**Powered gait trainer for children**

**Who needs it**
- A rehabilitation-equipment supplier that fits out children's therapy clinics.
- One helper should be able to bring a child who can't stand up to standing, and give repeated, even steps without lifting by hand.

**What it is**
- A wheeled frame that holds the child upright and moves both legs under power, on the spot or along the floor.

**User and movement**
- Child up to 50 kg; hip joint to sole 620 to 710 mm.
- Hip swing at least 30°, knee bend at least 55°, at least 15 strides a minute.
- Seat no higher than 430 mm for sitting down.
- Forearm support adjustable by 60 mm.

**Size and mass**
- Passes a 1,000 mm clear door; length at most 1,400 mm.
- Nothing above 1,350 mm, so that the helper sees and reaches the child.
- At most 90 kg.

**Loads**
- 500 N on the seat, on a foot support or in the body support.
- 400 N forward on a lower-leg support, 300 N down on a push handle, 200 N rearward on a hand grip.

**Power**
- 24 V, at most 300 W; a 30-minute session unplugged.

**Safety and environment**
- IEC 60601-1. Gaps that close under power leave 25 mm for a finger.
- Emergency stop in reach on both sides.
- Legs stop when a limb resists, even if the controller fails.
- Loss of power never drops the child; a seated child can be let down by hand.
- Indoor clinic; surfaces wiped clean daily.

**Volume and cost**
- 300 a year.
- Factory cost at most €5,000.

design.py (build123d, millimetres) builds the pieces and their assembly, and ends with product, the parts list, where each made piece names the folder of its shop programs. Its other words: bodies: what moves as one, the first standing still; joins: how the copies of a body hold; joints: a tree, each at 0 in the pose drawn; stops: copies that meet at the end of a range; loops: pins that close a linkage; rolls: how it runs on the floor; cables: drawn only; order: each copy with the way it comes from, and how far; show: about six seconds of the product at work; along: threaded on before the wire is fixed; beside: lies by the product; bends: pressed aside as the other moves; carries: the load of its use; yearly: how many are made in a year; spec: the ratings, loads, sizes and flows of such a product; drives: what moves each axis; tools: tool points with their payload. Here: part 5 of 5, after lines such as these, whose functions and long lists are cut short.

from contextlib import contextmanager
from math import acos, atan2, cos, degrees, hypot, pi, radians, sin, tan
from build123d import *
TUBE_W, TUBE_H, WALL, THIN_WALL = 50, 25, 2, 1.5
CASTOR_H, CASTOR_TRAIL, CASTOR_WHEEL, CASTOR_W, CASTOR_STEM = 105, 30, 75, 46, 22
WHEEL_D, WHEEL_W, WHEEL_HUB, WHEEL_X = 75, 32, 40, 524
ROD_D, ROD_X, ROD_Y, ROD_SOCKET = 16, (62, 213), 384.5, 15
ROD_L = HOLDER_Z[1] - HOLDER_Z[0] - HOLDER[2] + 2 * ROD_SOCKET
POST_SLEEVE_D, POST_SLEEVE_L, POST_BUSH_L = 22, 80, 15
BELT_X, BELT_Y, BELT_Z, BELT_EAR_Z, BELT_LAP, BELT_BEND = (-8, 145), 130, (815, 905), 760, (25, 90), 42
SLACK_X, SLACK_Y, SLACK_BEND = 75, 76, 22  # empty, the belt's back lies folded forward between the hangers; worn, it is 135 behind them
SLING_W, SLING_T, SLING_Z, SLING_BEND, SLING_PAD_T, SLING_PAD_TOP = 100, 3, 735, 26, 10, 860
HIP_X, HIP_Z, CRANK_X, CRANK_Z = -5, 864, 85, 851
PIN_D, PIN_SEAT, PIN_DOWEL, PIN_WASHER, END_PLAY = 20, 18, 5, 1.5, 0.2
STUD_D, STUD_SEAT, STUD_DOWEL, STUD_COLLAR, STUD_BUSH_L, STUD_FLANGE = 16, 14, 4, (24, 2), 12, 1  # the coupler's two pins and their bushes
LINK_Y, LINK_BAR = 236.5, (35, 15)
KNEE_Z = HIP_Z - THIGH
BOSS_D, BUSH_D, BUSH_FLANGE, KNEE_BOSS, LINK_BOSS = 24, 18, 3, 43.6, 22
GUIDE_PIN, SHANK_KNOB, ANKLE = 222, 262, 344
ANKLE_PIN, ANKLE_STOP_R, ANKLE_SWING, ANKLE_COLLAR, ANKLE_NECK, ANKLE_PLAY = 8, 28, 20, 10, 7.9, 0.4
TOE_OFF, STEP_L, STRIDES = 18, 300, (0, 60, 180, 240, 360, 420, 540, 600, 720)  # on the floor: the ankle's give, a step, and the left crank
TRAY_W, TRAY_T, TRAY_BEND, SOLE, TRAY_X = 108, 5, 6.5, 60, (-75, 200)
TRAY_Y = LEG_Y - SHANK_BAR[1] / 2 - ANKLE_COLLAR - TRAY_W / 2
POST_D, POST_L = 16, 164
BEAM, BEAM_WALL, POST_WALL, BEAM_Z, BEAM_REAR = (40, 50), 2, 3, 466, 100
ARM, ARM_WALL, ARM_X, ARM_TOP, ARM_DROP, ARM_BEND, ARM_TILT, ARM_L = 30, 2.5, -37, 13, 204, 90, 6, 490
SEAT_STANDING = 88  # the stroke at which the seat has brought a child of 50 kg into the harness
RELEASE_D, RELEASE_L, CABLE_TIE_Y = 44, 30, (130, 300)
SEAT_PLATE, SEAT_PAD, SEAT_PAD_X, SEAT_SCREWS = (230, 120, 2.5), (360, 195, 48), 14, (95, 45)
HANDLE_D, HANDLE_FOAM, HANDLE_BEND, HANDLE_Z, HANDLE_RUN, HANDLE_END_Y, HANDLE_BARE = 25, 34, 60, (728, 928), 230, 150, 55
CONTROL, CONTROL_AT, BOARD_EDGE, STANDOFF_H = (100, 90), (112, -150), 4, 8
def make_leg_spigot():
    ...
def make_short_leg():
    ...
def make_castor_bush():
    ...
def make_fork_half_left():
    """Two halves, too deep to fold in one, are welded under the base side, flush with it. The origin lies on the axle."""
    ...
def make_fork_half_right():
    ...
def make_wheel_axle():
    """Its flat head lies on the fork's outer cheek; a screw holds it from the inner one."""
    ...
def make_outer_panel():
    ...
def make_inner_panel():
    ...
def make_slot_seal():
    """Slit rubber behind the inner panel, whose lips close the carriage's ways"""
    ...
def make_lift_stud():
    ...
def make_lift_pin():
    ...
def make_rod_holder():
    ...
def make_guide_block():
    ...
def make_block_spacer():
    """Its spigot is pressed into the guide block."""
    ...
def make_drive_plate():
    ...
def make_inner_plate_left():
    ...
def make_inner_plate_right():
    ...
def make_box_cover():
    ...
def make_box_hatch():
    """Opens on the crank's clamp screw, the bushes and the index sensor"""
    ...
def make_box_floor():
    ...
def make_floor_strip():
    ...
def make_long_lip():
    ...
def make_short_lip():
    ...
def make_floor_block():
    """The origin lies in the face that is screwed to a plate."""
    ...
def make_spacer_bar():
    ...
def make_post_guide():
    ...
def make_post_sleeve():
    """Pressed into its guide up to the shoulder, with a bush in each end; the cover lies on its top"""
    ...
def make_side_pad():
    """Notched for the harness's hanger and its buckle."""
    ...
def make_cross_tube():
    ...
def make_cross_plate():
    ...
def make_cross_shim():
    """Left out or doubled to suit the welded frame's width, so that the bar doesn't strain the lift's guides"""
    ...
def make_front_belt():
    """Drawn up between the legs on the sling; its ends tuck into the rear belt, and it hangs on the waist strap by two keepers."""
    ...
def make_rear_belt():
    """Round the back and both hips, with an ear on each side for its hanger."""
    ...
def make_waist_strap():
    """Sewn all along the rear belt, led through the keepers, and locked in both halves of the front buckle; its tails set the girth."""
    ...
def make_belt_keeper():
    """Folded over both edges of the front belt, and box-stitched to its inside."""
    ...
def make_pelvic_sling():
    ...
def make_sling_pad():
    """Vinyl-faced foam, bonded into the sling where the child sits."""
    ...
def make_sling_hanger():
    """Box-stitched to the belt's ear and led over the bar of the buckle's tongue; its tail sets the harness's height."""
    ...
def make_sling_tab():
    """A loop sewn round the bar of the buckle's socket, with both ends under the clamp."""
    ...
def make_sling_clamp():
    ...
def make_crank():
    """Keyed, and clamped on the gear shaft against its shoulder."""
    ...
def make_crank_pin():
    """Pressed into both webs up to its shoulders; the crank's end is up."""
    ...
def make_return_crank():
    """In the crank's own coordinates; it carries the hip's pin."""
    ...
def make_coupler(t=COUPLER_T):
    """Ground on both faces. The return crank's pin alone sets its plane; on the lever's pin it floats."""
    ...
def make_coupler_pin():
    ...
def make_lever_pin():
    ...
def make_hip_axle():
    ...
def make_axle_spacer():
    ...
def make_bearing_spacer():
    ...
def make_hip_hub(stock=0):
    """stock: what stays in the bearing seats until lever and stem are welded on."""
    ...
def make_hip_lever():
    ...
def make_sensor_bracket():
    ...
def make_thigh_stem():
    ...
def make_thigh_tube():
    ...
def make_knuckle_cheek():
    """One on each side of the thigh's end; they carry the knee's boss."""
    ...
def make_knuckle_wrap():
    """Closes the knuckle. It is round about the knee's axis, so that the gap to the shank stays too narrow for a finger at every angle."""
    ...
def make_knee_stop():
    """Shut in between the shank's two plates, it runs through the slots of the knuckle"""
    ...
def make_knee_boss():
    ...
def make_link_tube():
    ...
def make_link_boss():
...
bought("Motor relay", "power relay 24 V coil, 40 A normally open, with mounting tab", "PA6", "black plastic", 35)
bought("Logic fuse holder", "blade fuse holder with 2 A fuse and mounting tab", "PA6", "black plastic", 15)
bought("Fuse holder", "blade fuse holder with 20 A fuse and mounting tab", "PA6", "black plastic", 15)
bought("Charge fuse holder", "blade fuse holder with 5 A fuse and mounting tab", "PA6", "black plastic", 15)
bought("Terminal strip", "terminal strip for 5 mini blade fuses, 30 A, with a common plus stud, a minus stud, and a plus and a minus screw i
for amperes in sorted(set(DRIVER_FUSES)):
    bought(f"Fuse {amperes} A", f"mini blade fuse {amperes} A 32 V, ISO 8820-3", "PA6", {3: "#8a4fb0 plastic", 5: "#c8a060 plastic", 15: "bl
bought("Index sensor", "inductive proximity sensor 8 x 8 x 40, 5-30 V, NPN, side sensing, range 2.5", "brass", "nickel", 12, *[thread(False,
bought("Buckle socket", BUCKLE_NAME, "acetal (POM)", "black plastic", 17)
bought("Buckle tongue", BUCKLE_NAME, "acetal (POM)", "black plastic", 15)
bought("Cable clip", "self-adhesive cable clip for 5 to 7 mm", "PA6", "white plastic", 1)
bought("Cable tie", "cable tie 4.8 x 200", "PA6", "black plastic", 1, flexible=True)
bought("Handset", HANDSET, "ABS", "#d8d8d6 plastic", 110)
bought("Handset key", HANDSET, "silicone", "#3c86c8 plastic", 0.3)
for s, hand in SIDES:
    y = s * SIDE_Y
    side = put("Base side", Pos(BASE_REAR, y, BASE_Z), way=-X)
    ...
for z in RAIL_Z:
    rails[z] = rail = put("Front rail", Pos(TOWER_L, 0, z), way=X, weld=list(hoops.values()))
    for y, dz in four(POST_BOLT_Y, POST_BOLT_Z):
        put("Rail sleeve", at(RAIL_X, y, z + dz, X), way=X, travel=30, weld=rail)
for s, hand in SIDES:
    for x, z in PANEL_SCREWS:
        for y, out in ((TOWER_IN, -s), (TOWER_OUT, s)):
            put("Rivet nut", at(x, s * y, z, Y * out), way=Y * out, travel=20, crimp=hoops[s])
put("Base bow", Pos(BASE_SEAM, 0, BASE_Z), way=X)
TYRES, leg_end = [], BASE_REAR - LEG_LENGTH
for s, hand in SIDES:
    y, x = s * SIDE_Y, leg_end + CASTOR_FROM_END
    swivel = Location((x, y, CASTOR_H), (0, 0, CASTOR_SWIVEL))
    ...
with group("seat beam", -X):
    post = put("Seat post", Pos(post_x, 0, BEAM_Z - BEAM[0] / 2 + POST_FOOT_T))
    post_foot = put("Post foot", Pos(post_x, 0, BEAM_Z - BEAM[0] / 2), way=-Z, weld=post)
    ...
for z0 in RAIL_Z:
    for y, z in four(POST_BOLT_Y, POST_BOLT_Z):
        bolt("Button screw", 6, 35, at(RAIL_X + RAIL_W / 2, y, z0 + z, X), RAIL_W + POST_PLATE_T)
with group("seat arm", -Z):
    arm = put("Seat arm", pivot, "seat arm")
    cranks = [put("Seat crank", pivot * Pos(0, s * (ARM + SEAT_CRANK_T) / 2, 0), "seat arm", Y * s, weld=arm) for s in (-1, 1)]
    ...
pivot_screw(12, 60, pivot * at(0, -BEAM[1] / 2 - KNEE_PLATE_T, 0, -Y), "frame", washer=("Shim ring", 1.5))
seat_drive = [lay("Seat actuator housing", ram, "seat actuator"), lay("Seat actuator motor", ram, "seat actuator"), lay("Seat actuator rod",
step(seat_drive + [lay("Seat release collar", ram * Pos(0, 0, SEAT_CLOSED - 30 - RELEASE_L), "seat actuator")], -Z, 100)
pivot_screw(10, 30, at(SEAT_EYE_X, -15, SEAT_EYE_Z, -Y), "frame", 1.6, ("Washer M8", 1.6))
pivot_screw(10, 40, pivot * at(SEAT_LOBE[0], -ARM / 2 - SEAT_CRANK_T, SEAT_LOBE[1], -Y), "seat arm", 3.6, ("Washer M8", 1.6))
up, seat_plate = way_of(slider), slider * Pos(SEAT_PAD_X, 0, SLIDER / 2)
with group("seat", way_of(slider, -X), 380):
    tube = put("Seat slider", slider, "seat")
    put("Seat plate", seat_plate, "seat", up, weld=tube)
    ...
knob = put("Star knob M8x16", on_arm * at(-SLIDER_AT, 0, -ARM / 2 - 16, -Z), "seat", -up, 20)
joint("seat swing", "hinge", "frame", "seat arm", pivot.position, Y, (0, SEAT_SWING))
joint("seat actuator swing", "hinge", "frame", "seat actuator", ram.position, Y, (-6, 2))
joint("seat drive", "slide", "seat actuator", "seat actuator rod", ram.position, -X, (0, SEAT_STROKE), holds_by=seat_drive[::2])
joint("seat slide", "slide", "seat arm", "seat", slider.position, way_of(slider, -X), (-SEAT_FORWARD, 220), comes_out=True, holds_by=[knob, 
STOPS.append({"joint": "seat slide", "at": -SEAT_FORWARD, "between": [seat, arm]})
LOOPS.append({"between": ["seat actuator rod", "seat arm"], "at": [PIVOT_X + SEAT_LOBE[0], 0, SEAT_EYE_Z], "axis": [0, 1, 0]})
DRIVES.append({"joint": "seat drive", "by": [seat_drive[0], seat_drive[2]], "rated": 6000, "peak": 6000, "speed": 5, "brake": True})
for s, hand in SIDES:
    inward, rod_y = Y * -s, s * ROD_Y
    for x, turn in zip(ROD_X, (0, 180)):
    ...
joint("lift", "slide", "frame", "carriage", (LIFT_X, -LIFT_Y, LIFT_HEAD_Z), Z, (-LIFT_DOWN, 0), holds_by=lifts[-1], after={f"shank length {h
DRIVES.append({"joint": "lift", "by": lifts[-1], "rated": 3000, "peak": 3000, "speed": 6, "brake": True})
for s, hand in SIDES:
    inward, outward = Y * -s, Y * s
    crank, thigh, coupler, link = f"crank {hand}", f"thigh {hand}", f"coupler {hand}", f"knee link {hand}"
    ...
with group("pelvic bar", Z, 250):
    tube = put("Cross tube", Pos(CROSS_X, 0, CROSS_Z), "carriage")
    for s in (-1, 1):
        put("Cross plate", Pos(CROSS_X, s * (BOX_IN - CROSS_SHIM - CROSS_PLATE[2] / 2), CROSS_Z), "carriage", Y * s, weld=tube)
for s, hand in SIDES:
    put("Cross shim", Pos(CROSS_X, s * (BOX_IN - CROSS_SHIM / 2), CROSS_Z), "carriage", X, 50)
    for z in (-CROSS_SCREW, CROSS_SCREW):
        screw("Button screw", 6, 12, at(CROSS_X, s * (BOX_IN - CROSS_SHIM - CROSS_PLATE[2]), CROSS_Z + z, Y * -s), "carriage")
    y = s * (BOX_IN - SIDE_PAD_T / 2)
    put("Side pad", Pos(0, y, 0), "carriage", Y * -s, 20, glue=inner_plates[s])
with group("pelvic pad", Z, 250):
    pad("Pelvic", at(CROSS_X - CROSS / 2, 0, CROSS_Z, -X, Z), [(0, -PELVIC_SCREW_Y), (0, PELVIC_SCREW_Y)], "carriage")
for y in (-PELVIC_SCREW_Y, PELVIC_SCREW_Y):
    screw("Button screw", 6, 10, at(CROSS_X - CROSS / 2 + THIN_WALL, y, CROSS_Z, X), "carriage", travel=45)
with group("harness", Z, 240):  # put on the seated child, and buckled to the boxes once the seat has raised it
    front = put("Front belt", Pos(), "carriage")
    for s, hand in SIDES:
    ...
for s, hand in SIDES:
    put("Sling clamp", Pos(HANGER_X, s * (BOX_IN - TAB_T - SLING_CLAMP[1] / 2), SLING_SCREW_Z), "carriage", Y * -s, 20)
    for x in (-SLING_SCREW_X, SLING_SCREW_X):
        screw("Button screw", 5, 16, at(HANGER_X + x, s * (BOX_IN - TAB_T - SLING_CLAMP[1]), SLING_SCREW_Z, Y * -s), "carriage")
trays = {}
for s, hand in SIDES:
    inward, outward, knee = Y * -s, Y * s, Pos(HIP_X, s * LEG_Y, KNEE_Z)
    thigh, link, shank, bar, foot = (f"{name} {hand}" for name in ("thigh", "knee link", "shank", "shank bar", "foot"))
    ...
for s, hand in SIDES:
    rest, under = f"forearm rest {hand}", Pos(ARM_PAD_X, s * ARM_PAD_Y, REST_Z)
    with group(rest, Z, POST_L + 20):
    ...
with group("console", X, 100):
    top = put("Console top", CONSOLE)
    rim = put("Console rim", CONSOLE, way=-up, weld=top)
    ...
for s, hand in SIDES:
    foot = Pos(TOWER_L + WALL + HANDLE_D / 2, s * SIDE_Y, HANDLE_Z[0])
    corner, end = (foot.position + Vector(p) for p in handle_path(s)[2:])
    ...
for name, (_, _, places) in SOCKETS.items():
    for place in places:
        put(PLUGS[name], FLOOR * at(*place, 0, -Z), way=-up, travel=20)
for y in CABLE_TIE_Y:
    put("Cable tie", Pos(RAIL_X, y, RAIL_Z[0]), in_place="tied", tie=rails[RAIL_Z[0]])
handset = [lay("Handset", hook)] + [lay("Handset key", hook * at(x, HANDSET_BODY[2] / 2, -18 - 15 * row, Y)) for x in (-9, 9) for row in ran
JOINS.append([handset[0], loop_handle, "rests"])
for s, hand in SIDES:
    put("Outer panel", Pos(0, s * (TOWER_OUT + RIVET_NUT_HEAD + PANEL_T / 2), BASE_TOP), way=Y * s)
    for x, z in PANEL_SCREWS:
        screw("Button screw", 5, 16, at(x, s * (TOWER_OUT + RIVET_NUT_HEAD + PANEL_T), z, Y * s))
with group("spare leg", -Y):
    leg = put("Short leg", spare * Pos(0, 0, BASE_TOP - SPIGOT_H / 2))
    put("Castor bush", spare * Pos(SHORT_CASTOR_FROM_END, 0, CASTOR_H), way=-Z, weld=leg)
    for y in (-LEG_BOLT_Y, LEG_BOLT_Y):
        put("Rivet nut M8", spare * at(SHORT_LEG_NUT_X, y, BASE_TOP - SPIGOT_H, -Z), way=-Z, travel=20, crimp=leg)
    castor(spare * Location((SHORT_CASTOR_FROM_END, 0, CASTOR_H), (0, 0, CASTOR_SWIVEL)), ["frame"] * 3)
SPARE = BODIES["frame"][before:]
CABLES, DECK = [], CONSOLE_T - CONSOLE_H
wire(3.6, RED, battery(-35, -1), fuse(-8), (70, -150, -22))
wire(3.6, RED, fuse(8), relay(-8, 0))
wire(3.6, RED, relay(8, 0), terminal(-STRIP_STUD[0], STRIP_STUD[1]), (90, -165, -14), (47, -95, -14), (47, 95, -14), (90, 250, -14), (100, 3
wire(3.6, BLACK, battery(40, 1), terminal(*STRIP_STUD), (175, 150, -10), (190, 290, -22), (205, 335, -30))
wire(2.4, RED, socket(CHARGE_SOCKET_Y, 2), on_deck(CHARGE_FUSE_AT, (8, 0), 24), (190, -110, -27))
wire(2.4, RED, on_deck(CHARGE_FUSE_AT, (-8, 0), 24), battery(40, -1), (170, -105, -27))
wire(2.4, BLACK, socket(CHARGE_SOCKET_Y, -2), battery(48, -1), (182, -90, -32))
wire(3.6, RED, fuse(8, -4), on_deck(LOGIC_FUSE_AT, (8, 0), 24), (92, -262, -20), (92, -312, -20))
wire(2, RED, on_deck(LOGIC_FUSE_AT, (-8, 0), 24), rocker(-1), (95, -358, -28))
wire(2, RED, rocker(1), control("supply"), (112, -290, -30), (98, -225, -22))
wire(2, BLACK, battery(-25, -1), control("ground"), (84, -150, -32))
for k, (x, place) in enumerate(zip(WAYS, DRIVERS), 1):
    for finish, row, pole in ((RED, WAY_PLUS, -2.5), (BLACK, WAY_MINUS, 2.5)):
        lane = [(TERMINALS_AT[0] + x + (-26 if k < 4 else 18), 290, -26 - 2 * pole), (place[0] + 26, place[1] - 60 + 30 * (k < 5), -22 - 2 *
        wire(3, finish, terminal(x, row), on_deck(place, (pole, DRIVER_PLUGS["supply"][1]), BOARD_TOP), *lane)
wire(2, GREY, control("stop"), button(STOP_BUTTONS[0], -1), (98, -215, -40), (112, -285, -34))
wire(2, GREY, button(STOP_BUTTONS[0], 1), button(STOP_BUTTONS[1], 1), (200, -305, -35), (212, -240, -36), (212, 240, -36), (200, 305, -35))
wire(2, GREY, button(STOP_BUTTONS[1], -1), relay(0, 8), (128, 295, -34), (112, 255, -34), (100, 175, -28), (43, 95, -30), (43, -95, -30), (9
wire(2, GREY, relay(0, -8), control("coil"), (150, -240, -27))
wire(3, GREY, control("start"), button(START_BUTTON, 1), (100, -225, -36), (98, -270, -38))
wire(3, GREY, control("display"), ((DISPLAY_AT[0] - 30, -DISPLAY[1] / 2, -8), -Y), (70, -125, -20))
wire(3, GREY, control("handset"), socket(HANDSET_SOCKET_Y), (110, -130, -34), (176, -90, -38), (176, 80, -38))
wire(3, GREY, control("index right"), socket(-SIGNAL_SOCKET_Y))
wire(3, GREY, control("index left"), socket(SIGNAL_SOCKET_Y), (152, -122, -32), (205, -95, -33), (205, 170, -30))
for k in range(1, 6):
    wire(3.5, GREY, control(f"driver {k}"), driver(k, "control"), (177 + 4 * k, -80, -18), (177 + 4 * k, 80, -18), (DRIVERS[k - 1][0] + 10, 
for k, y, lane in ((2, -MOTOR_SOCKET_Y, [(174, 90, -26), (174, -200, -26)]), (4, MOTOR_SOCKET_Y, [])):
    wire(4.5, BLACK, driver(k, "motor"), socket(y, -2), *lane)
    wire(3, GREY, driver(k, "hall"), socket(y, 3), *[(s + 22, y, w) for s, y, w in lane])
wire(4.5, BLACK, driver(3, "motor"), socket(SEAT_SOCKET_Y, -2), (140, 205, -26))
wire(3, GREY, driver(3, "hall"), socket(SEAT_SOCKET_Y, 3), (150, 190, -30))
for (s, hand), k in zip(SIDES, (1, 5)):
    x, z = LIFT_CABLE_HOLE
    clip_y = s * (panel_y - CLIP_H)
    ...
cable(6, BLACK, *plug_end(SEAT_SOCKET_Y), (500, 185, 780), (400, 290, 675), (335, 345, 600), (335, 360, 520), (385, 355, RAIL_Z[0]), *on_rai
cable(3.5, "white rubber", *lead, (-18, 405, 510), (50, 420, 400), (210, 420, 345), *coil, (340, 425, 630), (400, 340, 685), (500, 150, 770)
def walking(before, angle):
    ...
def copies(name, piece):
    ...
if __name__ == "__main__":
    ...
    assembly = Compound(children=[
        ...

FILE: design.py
        *copies("Leg spigot", make_leg_spigot()),  # Leg spigot
        *copies("Castor bush", make_castor_bush()),  # Castor bush
        *copies("Leg plug", make_tube_plug(TUBE_W, TUBE_H, WALL)),  # Leg plug
        *copies("Castor stem", make_castor_stem()),  # Castor stem
        *copies("Castor hood", make_castor_hood()),  # Castor hood
        *copies("Castor pedal", make_castor_pedal()),  # Castor pedal
        *copies("Castor wheel", make_tyre(CASTOR_WHEEL, 24, 8.1)),  # Castor wheel
        *copies("Castor hub cap", make_castor_cap(30)),  # Castor hub cap
        *copies("Castor rivet cap", make_castor_cap(13)),  # Castor rivet cap
        *copies("Button screw M8x40", make_button_screw(8, 40)),  # Button screw M8x40
        *copies("Nyloc nut M8", make_nut(8, 6.8, 2.4)),  # Nyloc nut M8
        *copies("Fork half left", make_fork_half_left()),  # Fork half left
        *copies("Fork half right", make_fork_half_right()),  # Fork half right
        *copies("Button screw M8x60", make_button_screw(8, 60)),  # Button screw M8x60
        *copies("Button screw M8x65", make_button_screw(8, 65)),  # Button screw M8x65
        *copies("Wheel axle", make_wheel_axle()),  # Wheel axle
        *copies("Wheel centre", make_wheel_centre()),  # Wheel centre
        *copies("Wheel tread", make_tyre(WHEEL_D, WHEEL_W, 50)),  # Wheel tread
        *copies("Seat post", make_seat_post()),  # Seat post
        *copies("Post foot", make_post_foot()),  # Post foot
        *copies("Post plate", make_post_plate()),  # Post plate
        *copies("Seat beam", make_seat_beam()),  # Seat beam
        *copies("Seat fork", make_seat_fork()),  # Seat fork
        *copies("Actuator tab", make_actuator_tab()),  # Actuator tab
        *copies("Post plug", make_tube_plug(*BEAM, POST_WALL)),  # Post plug
        *copies("Cable clip", make_cable_clip()),  # Cable clip
        *copies("Beam plug", make_tube_plug(*BEAM, BEAM_WALL)),  # Beam plug
        *copies("Button screw M6x35", make_button_screw(6, 35)),  # Button screw M6x35
        *copies("Nyloc nut M6", make_nut(6, 5.2, 1.8)),  # Nyloc nut M6
        *copies("Seat arm", make_seat_arm()),  # Seat arm
        *copies("Seat crank", make_seat_crank()),  # Seat crank
        *copies("Knee boss", make_knee_boss()),  # Knee boss
        *copies("Pivot bush", make_flanged(BUSH_D + 0.04, 12.03, 9, 24, BUSH_FLANGE)),  # Pivot bush
        *copies("Seat hood", make_seat_hood()),  # Seat hood
        *copies("Arm drum", make_arm_drum()),  # Arm drum
        *copies("Arm plug", make_tube_plug(ARM, ARM, ARM_WALL)),  # Arm plug
        *copies("Shoulder screw 12x60", make_shoulder_screw(12, 60)),  # Shoulder screw 12x60
        *copies("Shim ring", make_ring(18, 12.1, 1.5)),  # Shim ring
        *copies("Nyloc nut M10", make_nut(10, 8.4, 3)),  # Nyloc nut M10
        *copies("Seat actuator housing", make_seat_housing()),  # Seat actuator housing
        *copies("Seat actuator motor", make_seat_motor()),  # Seat actuator motor
        *copies("Seat actuator rod", make_seat_rod()),  # Seat actuator rod
        *copies("Seat release collar", make_ring(RELEASE_D, 38, RELEASE_L)),  # Seat release collar
        *copies("Shoulder screw 10x30", make_shoulder_screw(10, 30)),  # Shoulder screw 10x30
        *copies("Washer M8", make_ring(16, 8.4, 1.6)),  # Washer M8
        *copies("Shoulder screw 10x40", make_shoulder_screw(10, 40)),  # Shoulder screw 10x40
        *copies("Seat slider", make_seat_slider()),  # Seat slider
        *copies("Seat plate", make_seat_plate()),  # Seat plate
        *copies("Weld nut", make_nut(8, 6.5)),  # Weld nut
        *copies("Seat board", make_seat_board()),  # Seat board
        *copies("Tee nut", make_flanged(8, 6, 7.7, 19, 1.3)),  # Tee nut
        *copies("Seat foam", make_seat_foam()),  # Seat foam
        *copies("Seat cover", make_seat_cover()),  # Seat cover
        *copies("Button screw M6x12", make_button_screw(6, 12)),  # Button screw M6x12
        *copies("Star knob M8x16", make_star_knob(16)),  # Star knob M8x16
        *copies("Rod holder", make_rod_holder()),  # Rod holder
        *copies("Guide rod", make_rod(ROD_D, ROD_L, 10)),  # Guide rod
        *copies("Guide block", make_guide_block()),  # Guide block
        *copies("Guide bush", make_ring(ROD_D + 2.04, ROD_D + 0.06, 20)),  # Guide bush
        *copies("Washer M6", make_ring(12, 6.4, 1.6)),  # Washer M6
        *copies("Cap screw M6x35", make_cap_screw(6, 35)),  # Cap screw M6x35
        *copies("Lift housing", make_lift_housing()),  # Lift housing
        *copies("Lift rod", make_lift_rod()),  # Lift rod
        *copies("Lift stud", make_lift_stud()),  # Lift stud
        *copies("Large washer M6", make_ring(18, 6.4, 1.6)),  # Large washer M6
        *copies("Button screw M6x20", make_button_screw(6, 20)),  # Button screw M6x20
        *copies("Inner panel", make_inner_panel()),  # Inner panel
        *copies("Slot seal", make_slot_seal()),  # Slot seal
        *copies("Grommet", make_grommet()),  # Grommet
        *copies("Button screw M5x16", make_button_screw(5, 16)),  # Button screw M5x16
        *copies("Block spacer", make_block_spacer()),  # Block spacer
        *copies("Drive plate", make_drive_plate()),  # Drive plate
        *copies("Lift pin", make_lift_pin()),  # Lift pin
        *copies("Button screw M8x20", make_button_screw(8, 20)),  # Button screw M8x20
        *copies("Gear case right", make_gear_case_right()),  # Gear case right
        *copies("Gear shaft", make_gear_shaft()),  # Gear shaft
        *copies("Motor can", make_motor_can()),  # Motor can
        *copies("Motor encoder", make_motor_encoder()),  # Motor encoder
        *copies("Cap screw M6x16", make_cap_screw(6, 16)),  # Cap screw M6x16
        *copies("Crank key", make_key()),  # Crank key
        *copies("Crank", make_crank()),  # Crank
        *copies("Crank pin", make_crank_pin()),  # Crank pin
        *copies("Crank spring pin", make_ring(PIN_DOWEL, 3, 36)),  # Crank spring pin
        *copies("Link washer", make_ring(36, PIN_D + 0.2, PIN_WASHER)),  # Link washer
        *copies("Link stem", make_link_stem()),  # Link stem
        *copies("Link bush", make_ring(PIN_D + 3.04, PIN_D + 0.04, LINK_BAR[1])),  # Link bush
        *copies("Return crank", make_return_crank()),  # Return crank
        *copies("Coupler pin", make_coupler_pin()),  # Coupler pin
        *copies("Coupler washer", make_ring(30, STUD_D + 0.2, PIN_WASHER)),  # Coupler washer
        *copies("Coupler spring pin", make_ring(STUD_DOWEL, 2.4, 28)),  # Coupler spring pin
        *copies("Lever pin", make_lever_pin()),  # Lever pin

        *copies("Cap screw M8x40", make_cap_screw(8, 40)),  # Cap screw M8x40
        *copies("Sensor bracket", make_sensor_bracket()),  # Sensor bracket
        *copies("Index sensor", make_index_sensor()),  # Index sensor
        *copies("Cap screw M3x8", make_cap_screw(3, 8)),  # Cap screw M3x8
        *copies("Button screw M4x10", make_button_screw(4, 10)),  # Button screw M4x10
        *copies("Hip axle", make_hip_axle()),  # Hip axle
        *copies("Large washer M8", make_ring(24, 8.4, 2)),  # Large washer M8
        *copies("Button screw M8x16", make_button_screw(8, 16)),  # Button screw M8x16
        *copies("Hip hub", make_hip_hub()),  # Hip hub
        *copies("Hip lever", make_hip_lever()),  # Hip lever
        *copies("Thigh stem", make_thigh_stem()),  # Thigh stem
        *copies("Rivet nut M8", make_flanged(11, 8, 15.5, 12, 0.5)),  # Rivet nut M8
        *copies("Bearing outer ring", make_ring(42, 27.4, 12)),  # Bearing outer ring
        *copies("Bearing inner ring", make_ring(27, 20, 12)),  # Bearing inner ring
        *copies("Bearing spacer", make_bearing_spacer()),  # Bearing spacer
        *copies("Axle spacer", make_axle_spacer()),  # Axle spacer
        *copies("Coupler", make_coupler()),  # Coupler
        *copies("Coupler bush", make_flanged(STUD_D + 2.04, STUD_D + 0.02, STUD_BUSH_L - STUD_FLANGE, 24, STUD_FLANGE)),  # Coupler bush
        *copies("Spacer bar", make_spacer_bar()),  # Spacer bar
        *copies("Post guide", make_post_guide()),  # Post guide
        *copies("Post sleeve", make_post_sleeve()),  # Post sleeve
        *copies("Post bush", make_ring(POST_D + 2.04, POST_D + 0.2, POST_BUSH_L)),  # Post bush
        *copies("Floor block", make_floor_block()),  # Floor block
        *copies("Box cover", make_box_cover()),  # Box cover
        *copies("Inner plate right", make_inner_plate_right()),  # Inner plate right
        *copies("Countersunk screw M6x16", make_countersunk_screw(6, 16)),  # Countersunk screw M6x16
        *copies("Box floor", make_box_floor()),  # Box floor
        *copies("Floor strip", make_floor_strip()),  # Floor strip
        *copies("Box hatch", make_box_hatch()),  # Box hatch
        *copies("Long lip", make_long_lip()),  # Long lip
        *copies("Short lip", make_short_lip()),  # Short lip
        *copies("Cap screw M8x65", make_cap_screw(8, 65)),  # Cap screw M8x65
        *copies("Large washer M5", make_ring(15, 5.3, 1.2)),  # Large washer M5
        *copies("Button screw M5x12", make_button_screw(5, 12)),  # Button screw M5x12
        *copies("Gear case left", make_gear_case_left()),  # Gear case left
        *copies("Inner plate left", make_inner_plate_left()),  # Inner plate left
        *copies("Cross tube", make_cross_tube()),  # Cross tube
        *copies("Cross plate", make_cross_plate()),  # Cross plate
        *copies("Cross shim", make_cross_shim()),  # Cross shim
        *copies("Side pad", make_side_pad()),  # Side pad
        *copies("Pelvic board", make_pelvic_board()),  # Pelvic board
        *copies("Pelvic foam", make_pelvic_foam()),  # Pelvic foam
        *copies("Pelvic cover", make_pelvic_cover()),  # Pelvic cover
        *copies("Button screw M6x10", make_button_screw(6, 10)),  # Button screw M6x10
        *copies("Pelvic sling", make_pelvic_sling()),  # Pelvic sling
        *copies("Sling pad", make_sling_pad()),  # Sling pad
        *copies("Front belt", make_front_belt()),  # Front belt
        *copies("Rear belt", make_rear_belt()),  # Rear belt
        *copies("Waist strap", make_waist_strap()),  # Waist strap
        *copies("Belt keeper", make_belt_keeper()),  # Belt keeper
        *copies("Sling hanger", make_sling_hanger()),  # Sling hanger
        *copies("Buckle tongue", make_buckle_tongue()),  # Buckle tongue
        *copies("Buckle socket", make_buckle_socket()),  # Buckle socket
        *copies("Sling tab", make_sling_tab()),  # Sling tab
        *copies("Sling clamp", make_sling_clamp()),  # Sling clamp
        *copies("Thigh tube", make_thigh_tube()),  # Thigh tube
        *copies("Knuckle cheek", make_knuckle_cheek()),  # Knuckle cheek
        *copies("Knuckle wrap", make_knuckle_wrap()),  # Knuckle wrap
        *copies("Knee stop", make_knee_stop()),  # Knee stop
        *copies("Link tube", make_link_tube()),  # Link tube
        *copies("Link boss", make_link_boss()),  # Link boss
        *copies("Shank tube right", make_shank_tube_right()),  # Shank tube right
        *copies("Cuff arm", make_cuff_arm()),  # Cuff arm
        *copies("Strap guide", make_strap_guide()),  # Strap guide
        *copies("Shank bar", make_shank_bar()),  # Shank bar
        *copies("Ankle pin", make_ring(8, 5, 30)),  # Ankle pin
        *copies("Thrust washer", make_ring(16, 8.4, ANKLE_COLLAR)),  # Thrust washer
        *copies("Ankle bush", make_ankle_bush()),  # Ankle bush
        *copies("Foot tray right", make_foot_tray_right()),  # Foot tray right
        *copies("Foot tray left", make_foot_tray_left()),  # Foot tray left
        *copies("Tread", make_tread()),  # Tread
        *copies("Nylon washer", make_ring(24, 13, 2.5)),  # Nylon washer
        *copies("Heel strap", make_heel_strap()),  # Heel strap
        *copies("Strap slide", make_strap_slide()),  # Strap slide
        *copies("Heel pad", make_heel_pad()),  # Heel pad
        *copies("Button screw M4x8", make_button_screw(4, 8)),  # Button screw M4x8
        *copies("Instep strap", make_instep_strap()),  # Instep strap
        *copies("Instep flap", make_instep_flap()),  # Instep flap
        *copies("Stop pin", make_ring(6, 3.6, 24)),  # Stop pin
        *copies("Knee lever", make_knee_lever()),  # Knee lever
        *copies("Link stud", make_link_stud()),  # Link stud
        *copies("Knee plate", make_knee_plate()),  # Knee plate
        *copies("Button screw M8x70", make_button_screw(8, 70)),  # Button screw M8x70
        *copies("Nut cap", make_nut_cap(20, 15, 8, 13)),  # Nut cap
        *copies("Knee head cap", make_head_cap()),  # Knee head cap
        *copies("Knee nut cap", make_nut_cap(36, 21, 10, 19, 2.7)),  # Knee nut cap
        *copies("Cuff shell", make_cuff_shell()),  # Cuff shell
        *copies("Cuff block", make_cuff_block()),  # Cuff block
        *copies("Cuff pin", make_ring(8, 5, 16)),  # Cuff pin
        *copies("Clinch nut", make_clinch_nut()),  # Clinch nut
        *copies("Cuff liner", make_cuff_liner()),  # Cuff liner
        *copies("Cuff cover", make_cuff_cover()),  # Cuff cover
        *copies("Cuff binding", make_cuff_binding()),  # Cuff binding
        *copies("Cuff boss", make_cuff_boss()),  # Cuff boss
        *copies("Boss plate", make_boss_plate()),  # Boss plate
        *copies("Calf ring", make_calf_ring()),  # Calf ring
        *copies("Ring tab", make_ring_tab()),  # Ring tab
        *copies("Right calf strap", make_right_calf_strap()),  # Right calf strap
        *copies("Shank tube left", make_shank_tube_left()),  # Shank tube left
        *copies("Left calf strap", make_left_calf_strap()),  # Left calf strap
        *copies("Rest plate right", make_rest_plate_right()),  # Rest plate right
        *copies("Rest plate left", make_rest_plate_left()),  # Rest plate left
        *copies("Rest post", make_rest_post()),  # Rest post
        *copies("Rest post plug", make_round_plug(POST_D)),  # Rest post plug
        *copies("Grip tube", make_grip_tube()),  # Grip tube
        *copies("Grip foam", make_grip_foam()),  # Grip foam
        *copies("Rest buffer", make_rubber_foot()),  # Rest buffer
        *copies("Arm board", make_arm_board()),  # Arm board
        *copies("Arm foam", make_arm_foam()),  # Arm foam
        *copies("Arm cover", make_arm_cover()),  # Arm cover
        *copies("Star knob M8x25", make_star_knob(25)),  # Star knob M8x25
        *copies("Console top", make_console_top()),  # Console top
        *copies("Console rim", make_console_rim()),  # Console rim
        *copies("Console back", make_console_back()),  # Console back
        *copies("Console tab", make_console_tab()),  # Console tab
        *copies("Console leg", make_console_leg()),  # Console leg
        *copies("Console leg cap", make_console_leg_cap()),  # Console leg cap
        *copies("Display", make_display()),  # Display
        *copies("Stop button", make_push_button(True)),  # Stop button
        *copies("Button nut", make_ring(29, 22, 6)),  # Button nut
        *copies("Start button", make_push_button(False)),  # Start button
        *copies("Power switch", make_rocker_switch()),  # Power switch
        *copies("Console floor", make_console_floor()),  # Console floor
        *copies("Standoff", make_ring(4.2, 3, STANDOFF_H)),  # Standoff
        *copies("Driver board", make_driver_board()),  # Driver board
        *copies("Control board", make_control_board()),  # Control board
        *copies("Battery", make_battery()),  # Battery
        *copies("Battery strap", make_battery_strap()),  # Battery strap
        *copies("Motor relay", make_relay()),  # Motor relay
        *copies("Fuse holder", make_fuse_holder()),  # Fuse holder
        *copies("Logic fuse holder", make_fuse_holder()),  # Logic fuse holder
        *copies("Charge fuse holder", make_fuse_holder()),  # Charge fuse holder
        *copies("Terminal strip", make_terminal_strip()),  # Terminal strip
        *copies("Fuse 3 A", make_blade_fuse()),  # Fuse 3 A
        *copies("Fuse 5 A", make_blade_fuse()),  # Fuse 5 A
        *copies("Fuse 15 A", make_blade_fuse()),  # Fuse 15 A
        *copies("Button screw M4x12", make_button_screw(4, 12)),  # Button screw M4x12
        *copies("Nyloc nut M4", make_nut(4, 3.2, 1.8)),  # Nyloc nut M4
        *copies("Socket", make_gx_socket(16)),  # Socket
        *copies("Handset socket", make_gx_socket(16)),  # Handset socket
        *copies("Seat socket", make_gx_socket(16)),  # Seat socket
        *copies("Lift socket", make_gx_socket(16)),  # Lift socket
        *copies("Motor socket", make_gx_socket(20)),  # Motor socket
        *copies("Charge socket", make_gx_socket(16)),  # Charge socket
        *copies("Socket nut", make_gx_nut(16)),  # Socket nut
        *copies("Motor socket nut", make_gx_nut(20)),  # Motor socket nut
        *copies("Push handle right", make_push_handle_right()),  # Push handle right
        *copies("Handle foam", make_handle_foam()),  # Handle foam
        *copies("Handle plug", make_round_plug(HANDLE_D)),  # Handle plug
        *copies("Push handle left", make_push_handle_left()),  # Push handle left
        *copies("Plug", make_gx_plug(16)),  # Plug
        *copies("Handset plug", make_gx_plug(16)),  # Handset plug
        *copies("Seat plug", make_gx_plug(16)),  # Seat plug
        *copies("Lift plug", make_gx_plug(16)),  # Lift plug
        *copies("Motor plug", make_gx_plug(20)),  # Motor plug
        *copies("Charge cap", make_gx_cap()),  # Charge cap
        *copies("Cable tie", make_cable_tie()),  # Cable tie
        *copies("Handset", make_handset()),  # Handset
        *copies("Handset key", make_handset_key()),  # Handset key
        *copies("Outer panel", make_outer_panel()),  # Outer panel
        *copies("Short leg", make_short_leg()),  # Short leg
    ])

product = {
    "name": "Frame-mounted powered gait trainer for children",
    "yearly": 300,
    "pieces": PIECES,
    "bodies": BODIES,
    "joins": JOINS,
    "joints": JOINTS,
    "loops": LOOPS,
    "stops": STOPS,
    "bends": BENDS,
    "drives": DRIVES,
    "tools": [{"on": seat, "at": list((seat_plate * Pos(0, 0, SEAT_PLATE[2] + SEAT_PAD[2])).position), "payload_kg": 50}]  # the child, while it is raised
    + [{"on": sling_pad, "at": [(SLACK_X + BELT_X[1]) / 2, 0, SLING_Z + SLING_T + SLING_PAD_T], "payload_kg": 50}]
    + [{"on": trays[s], "at": [HIP_X + 50, s * TRAY_Y, KNEE_Z - ANKLE - SOLE], "payload_kg": 4} for s, _ in SIDES],  # its swinging shank and foot
    "rolls": {"along": [1, 0, 0], "wheels": TYRES},
    "cables": CABLES,
    "order": ORDER,
    "beside": SPARE,
    "carries": [{"on": [seat], "newtons": 500}, {"on": list(trays.values()), "newtons": 500}, {"on": [sling], "newtons": 500}],
    "show": [
        {"move": {"seat drive": SEAT_STANDING}, "seconds": 1.5},
        {"move": {"lift": -90}, "seconds": 0.8},
        *[walking(before, angle) for before, angle in zip(STRIDES, STRIDES[1:])],
    ],
    "spec": {
        "grams": 73000,
        "volts": 24,
        "watts": 300,
        "loads": [{"on": "Cuff shell-1", "newtons": 400, "way": [1, 0, 0]}, {"on": "Push handle right-1", "newtons": 300, "way": [0, 0, -1]}, {"on": "Grip tube-1", "newtons": 200, "way": [-1, 0, 0]}],
    },
}
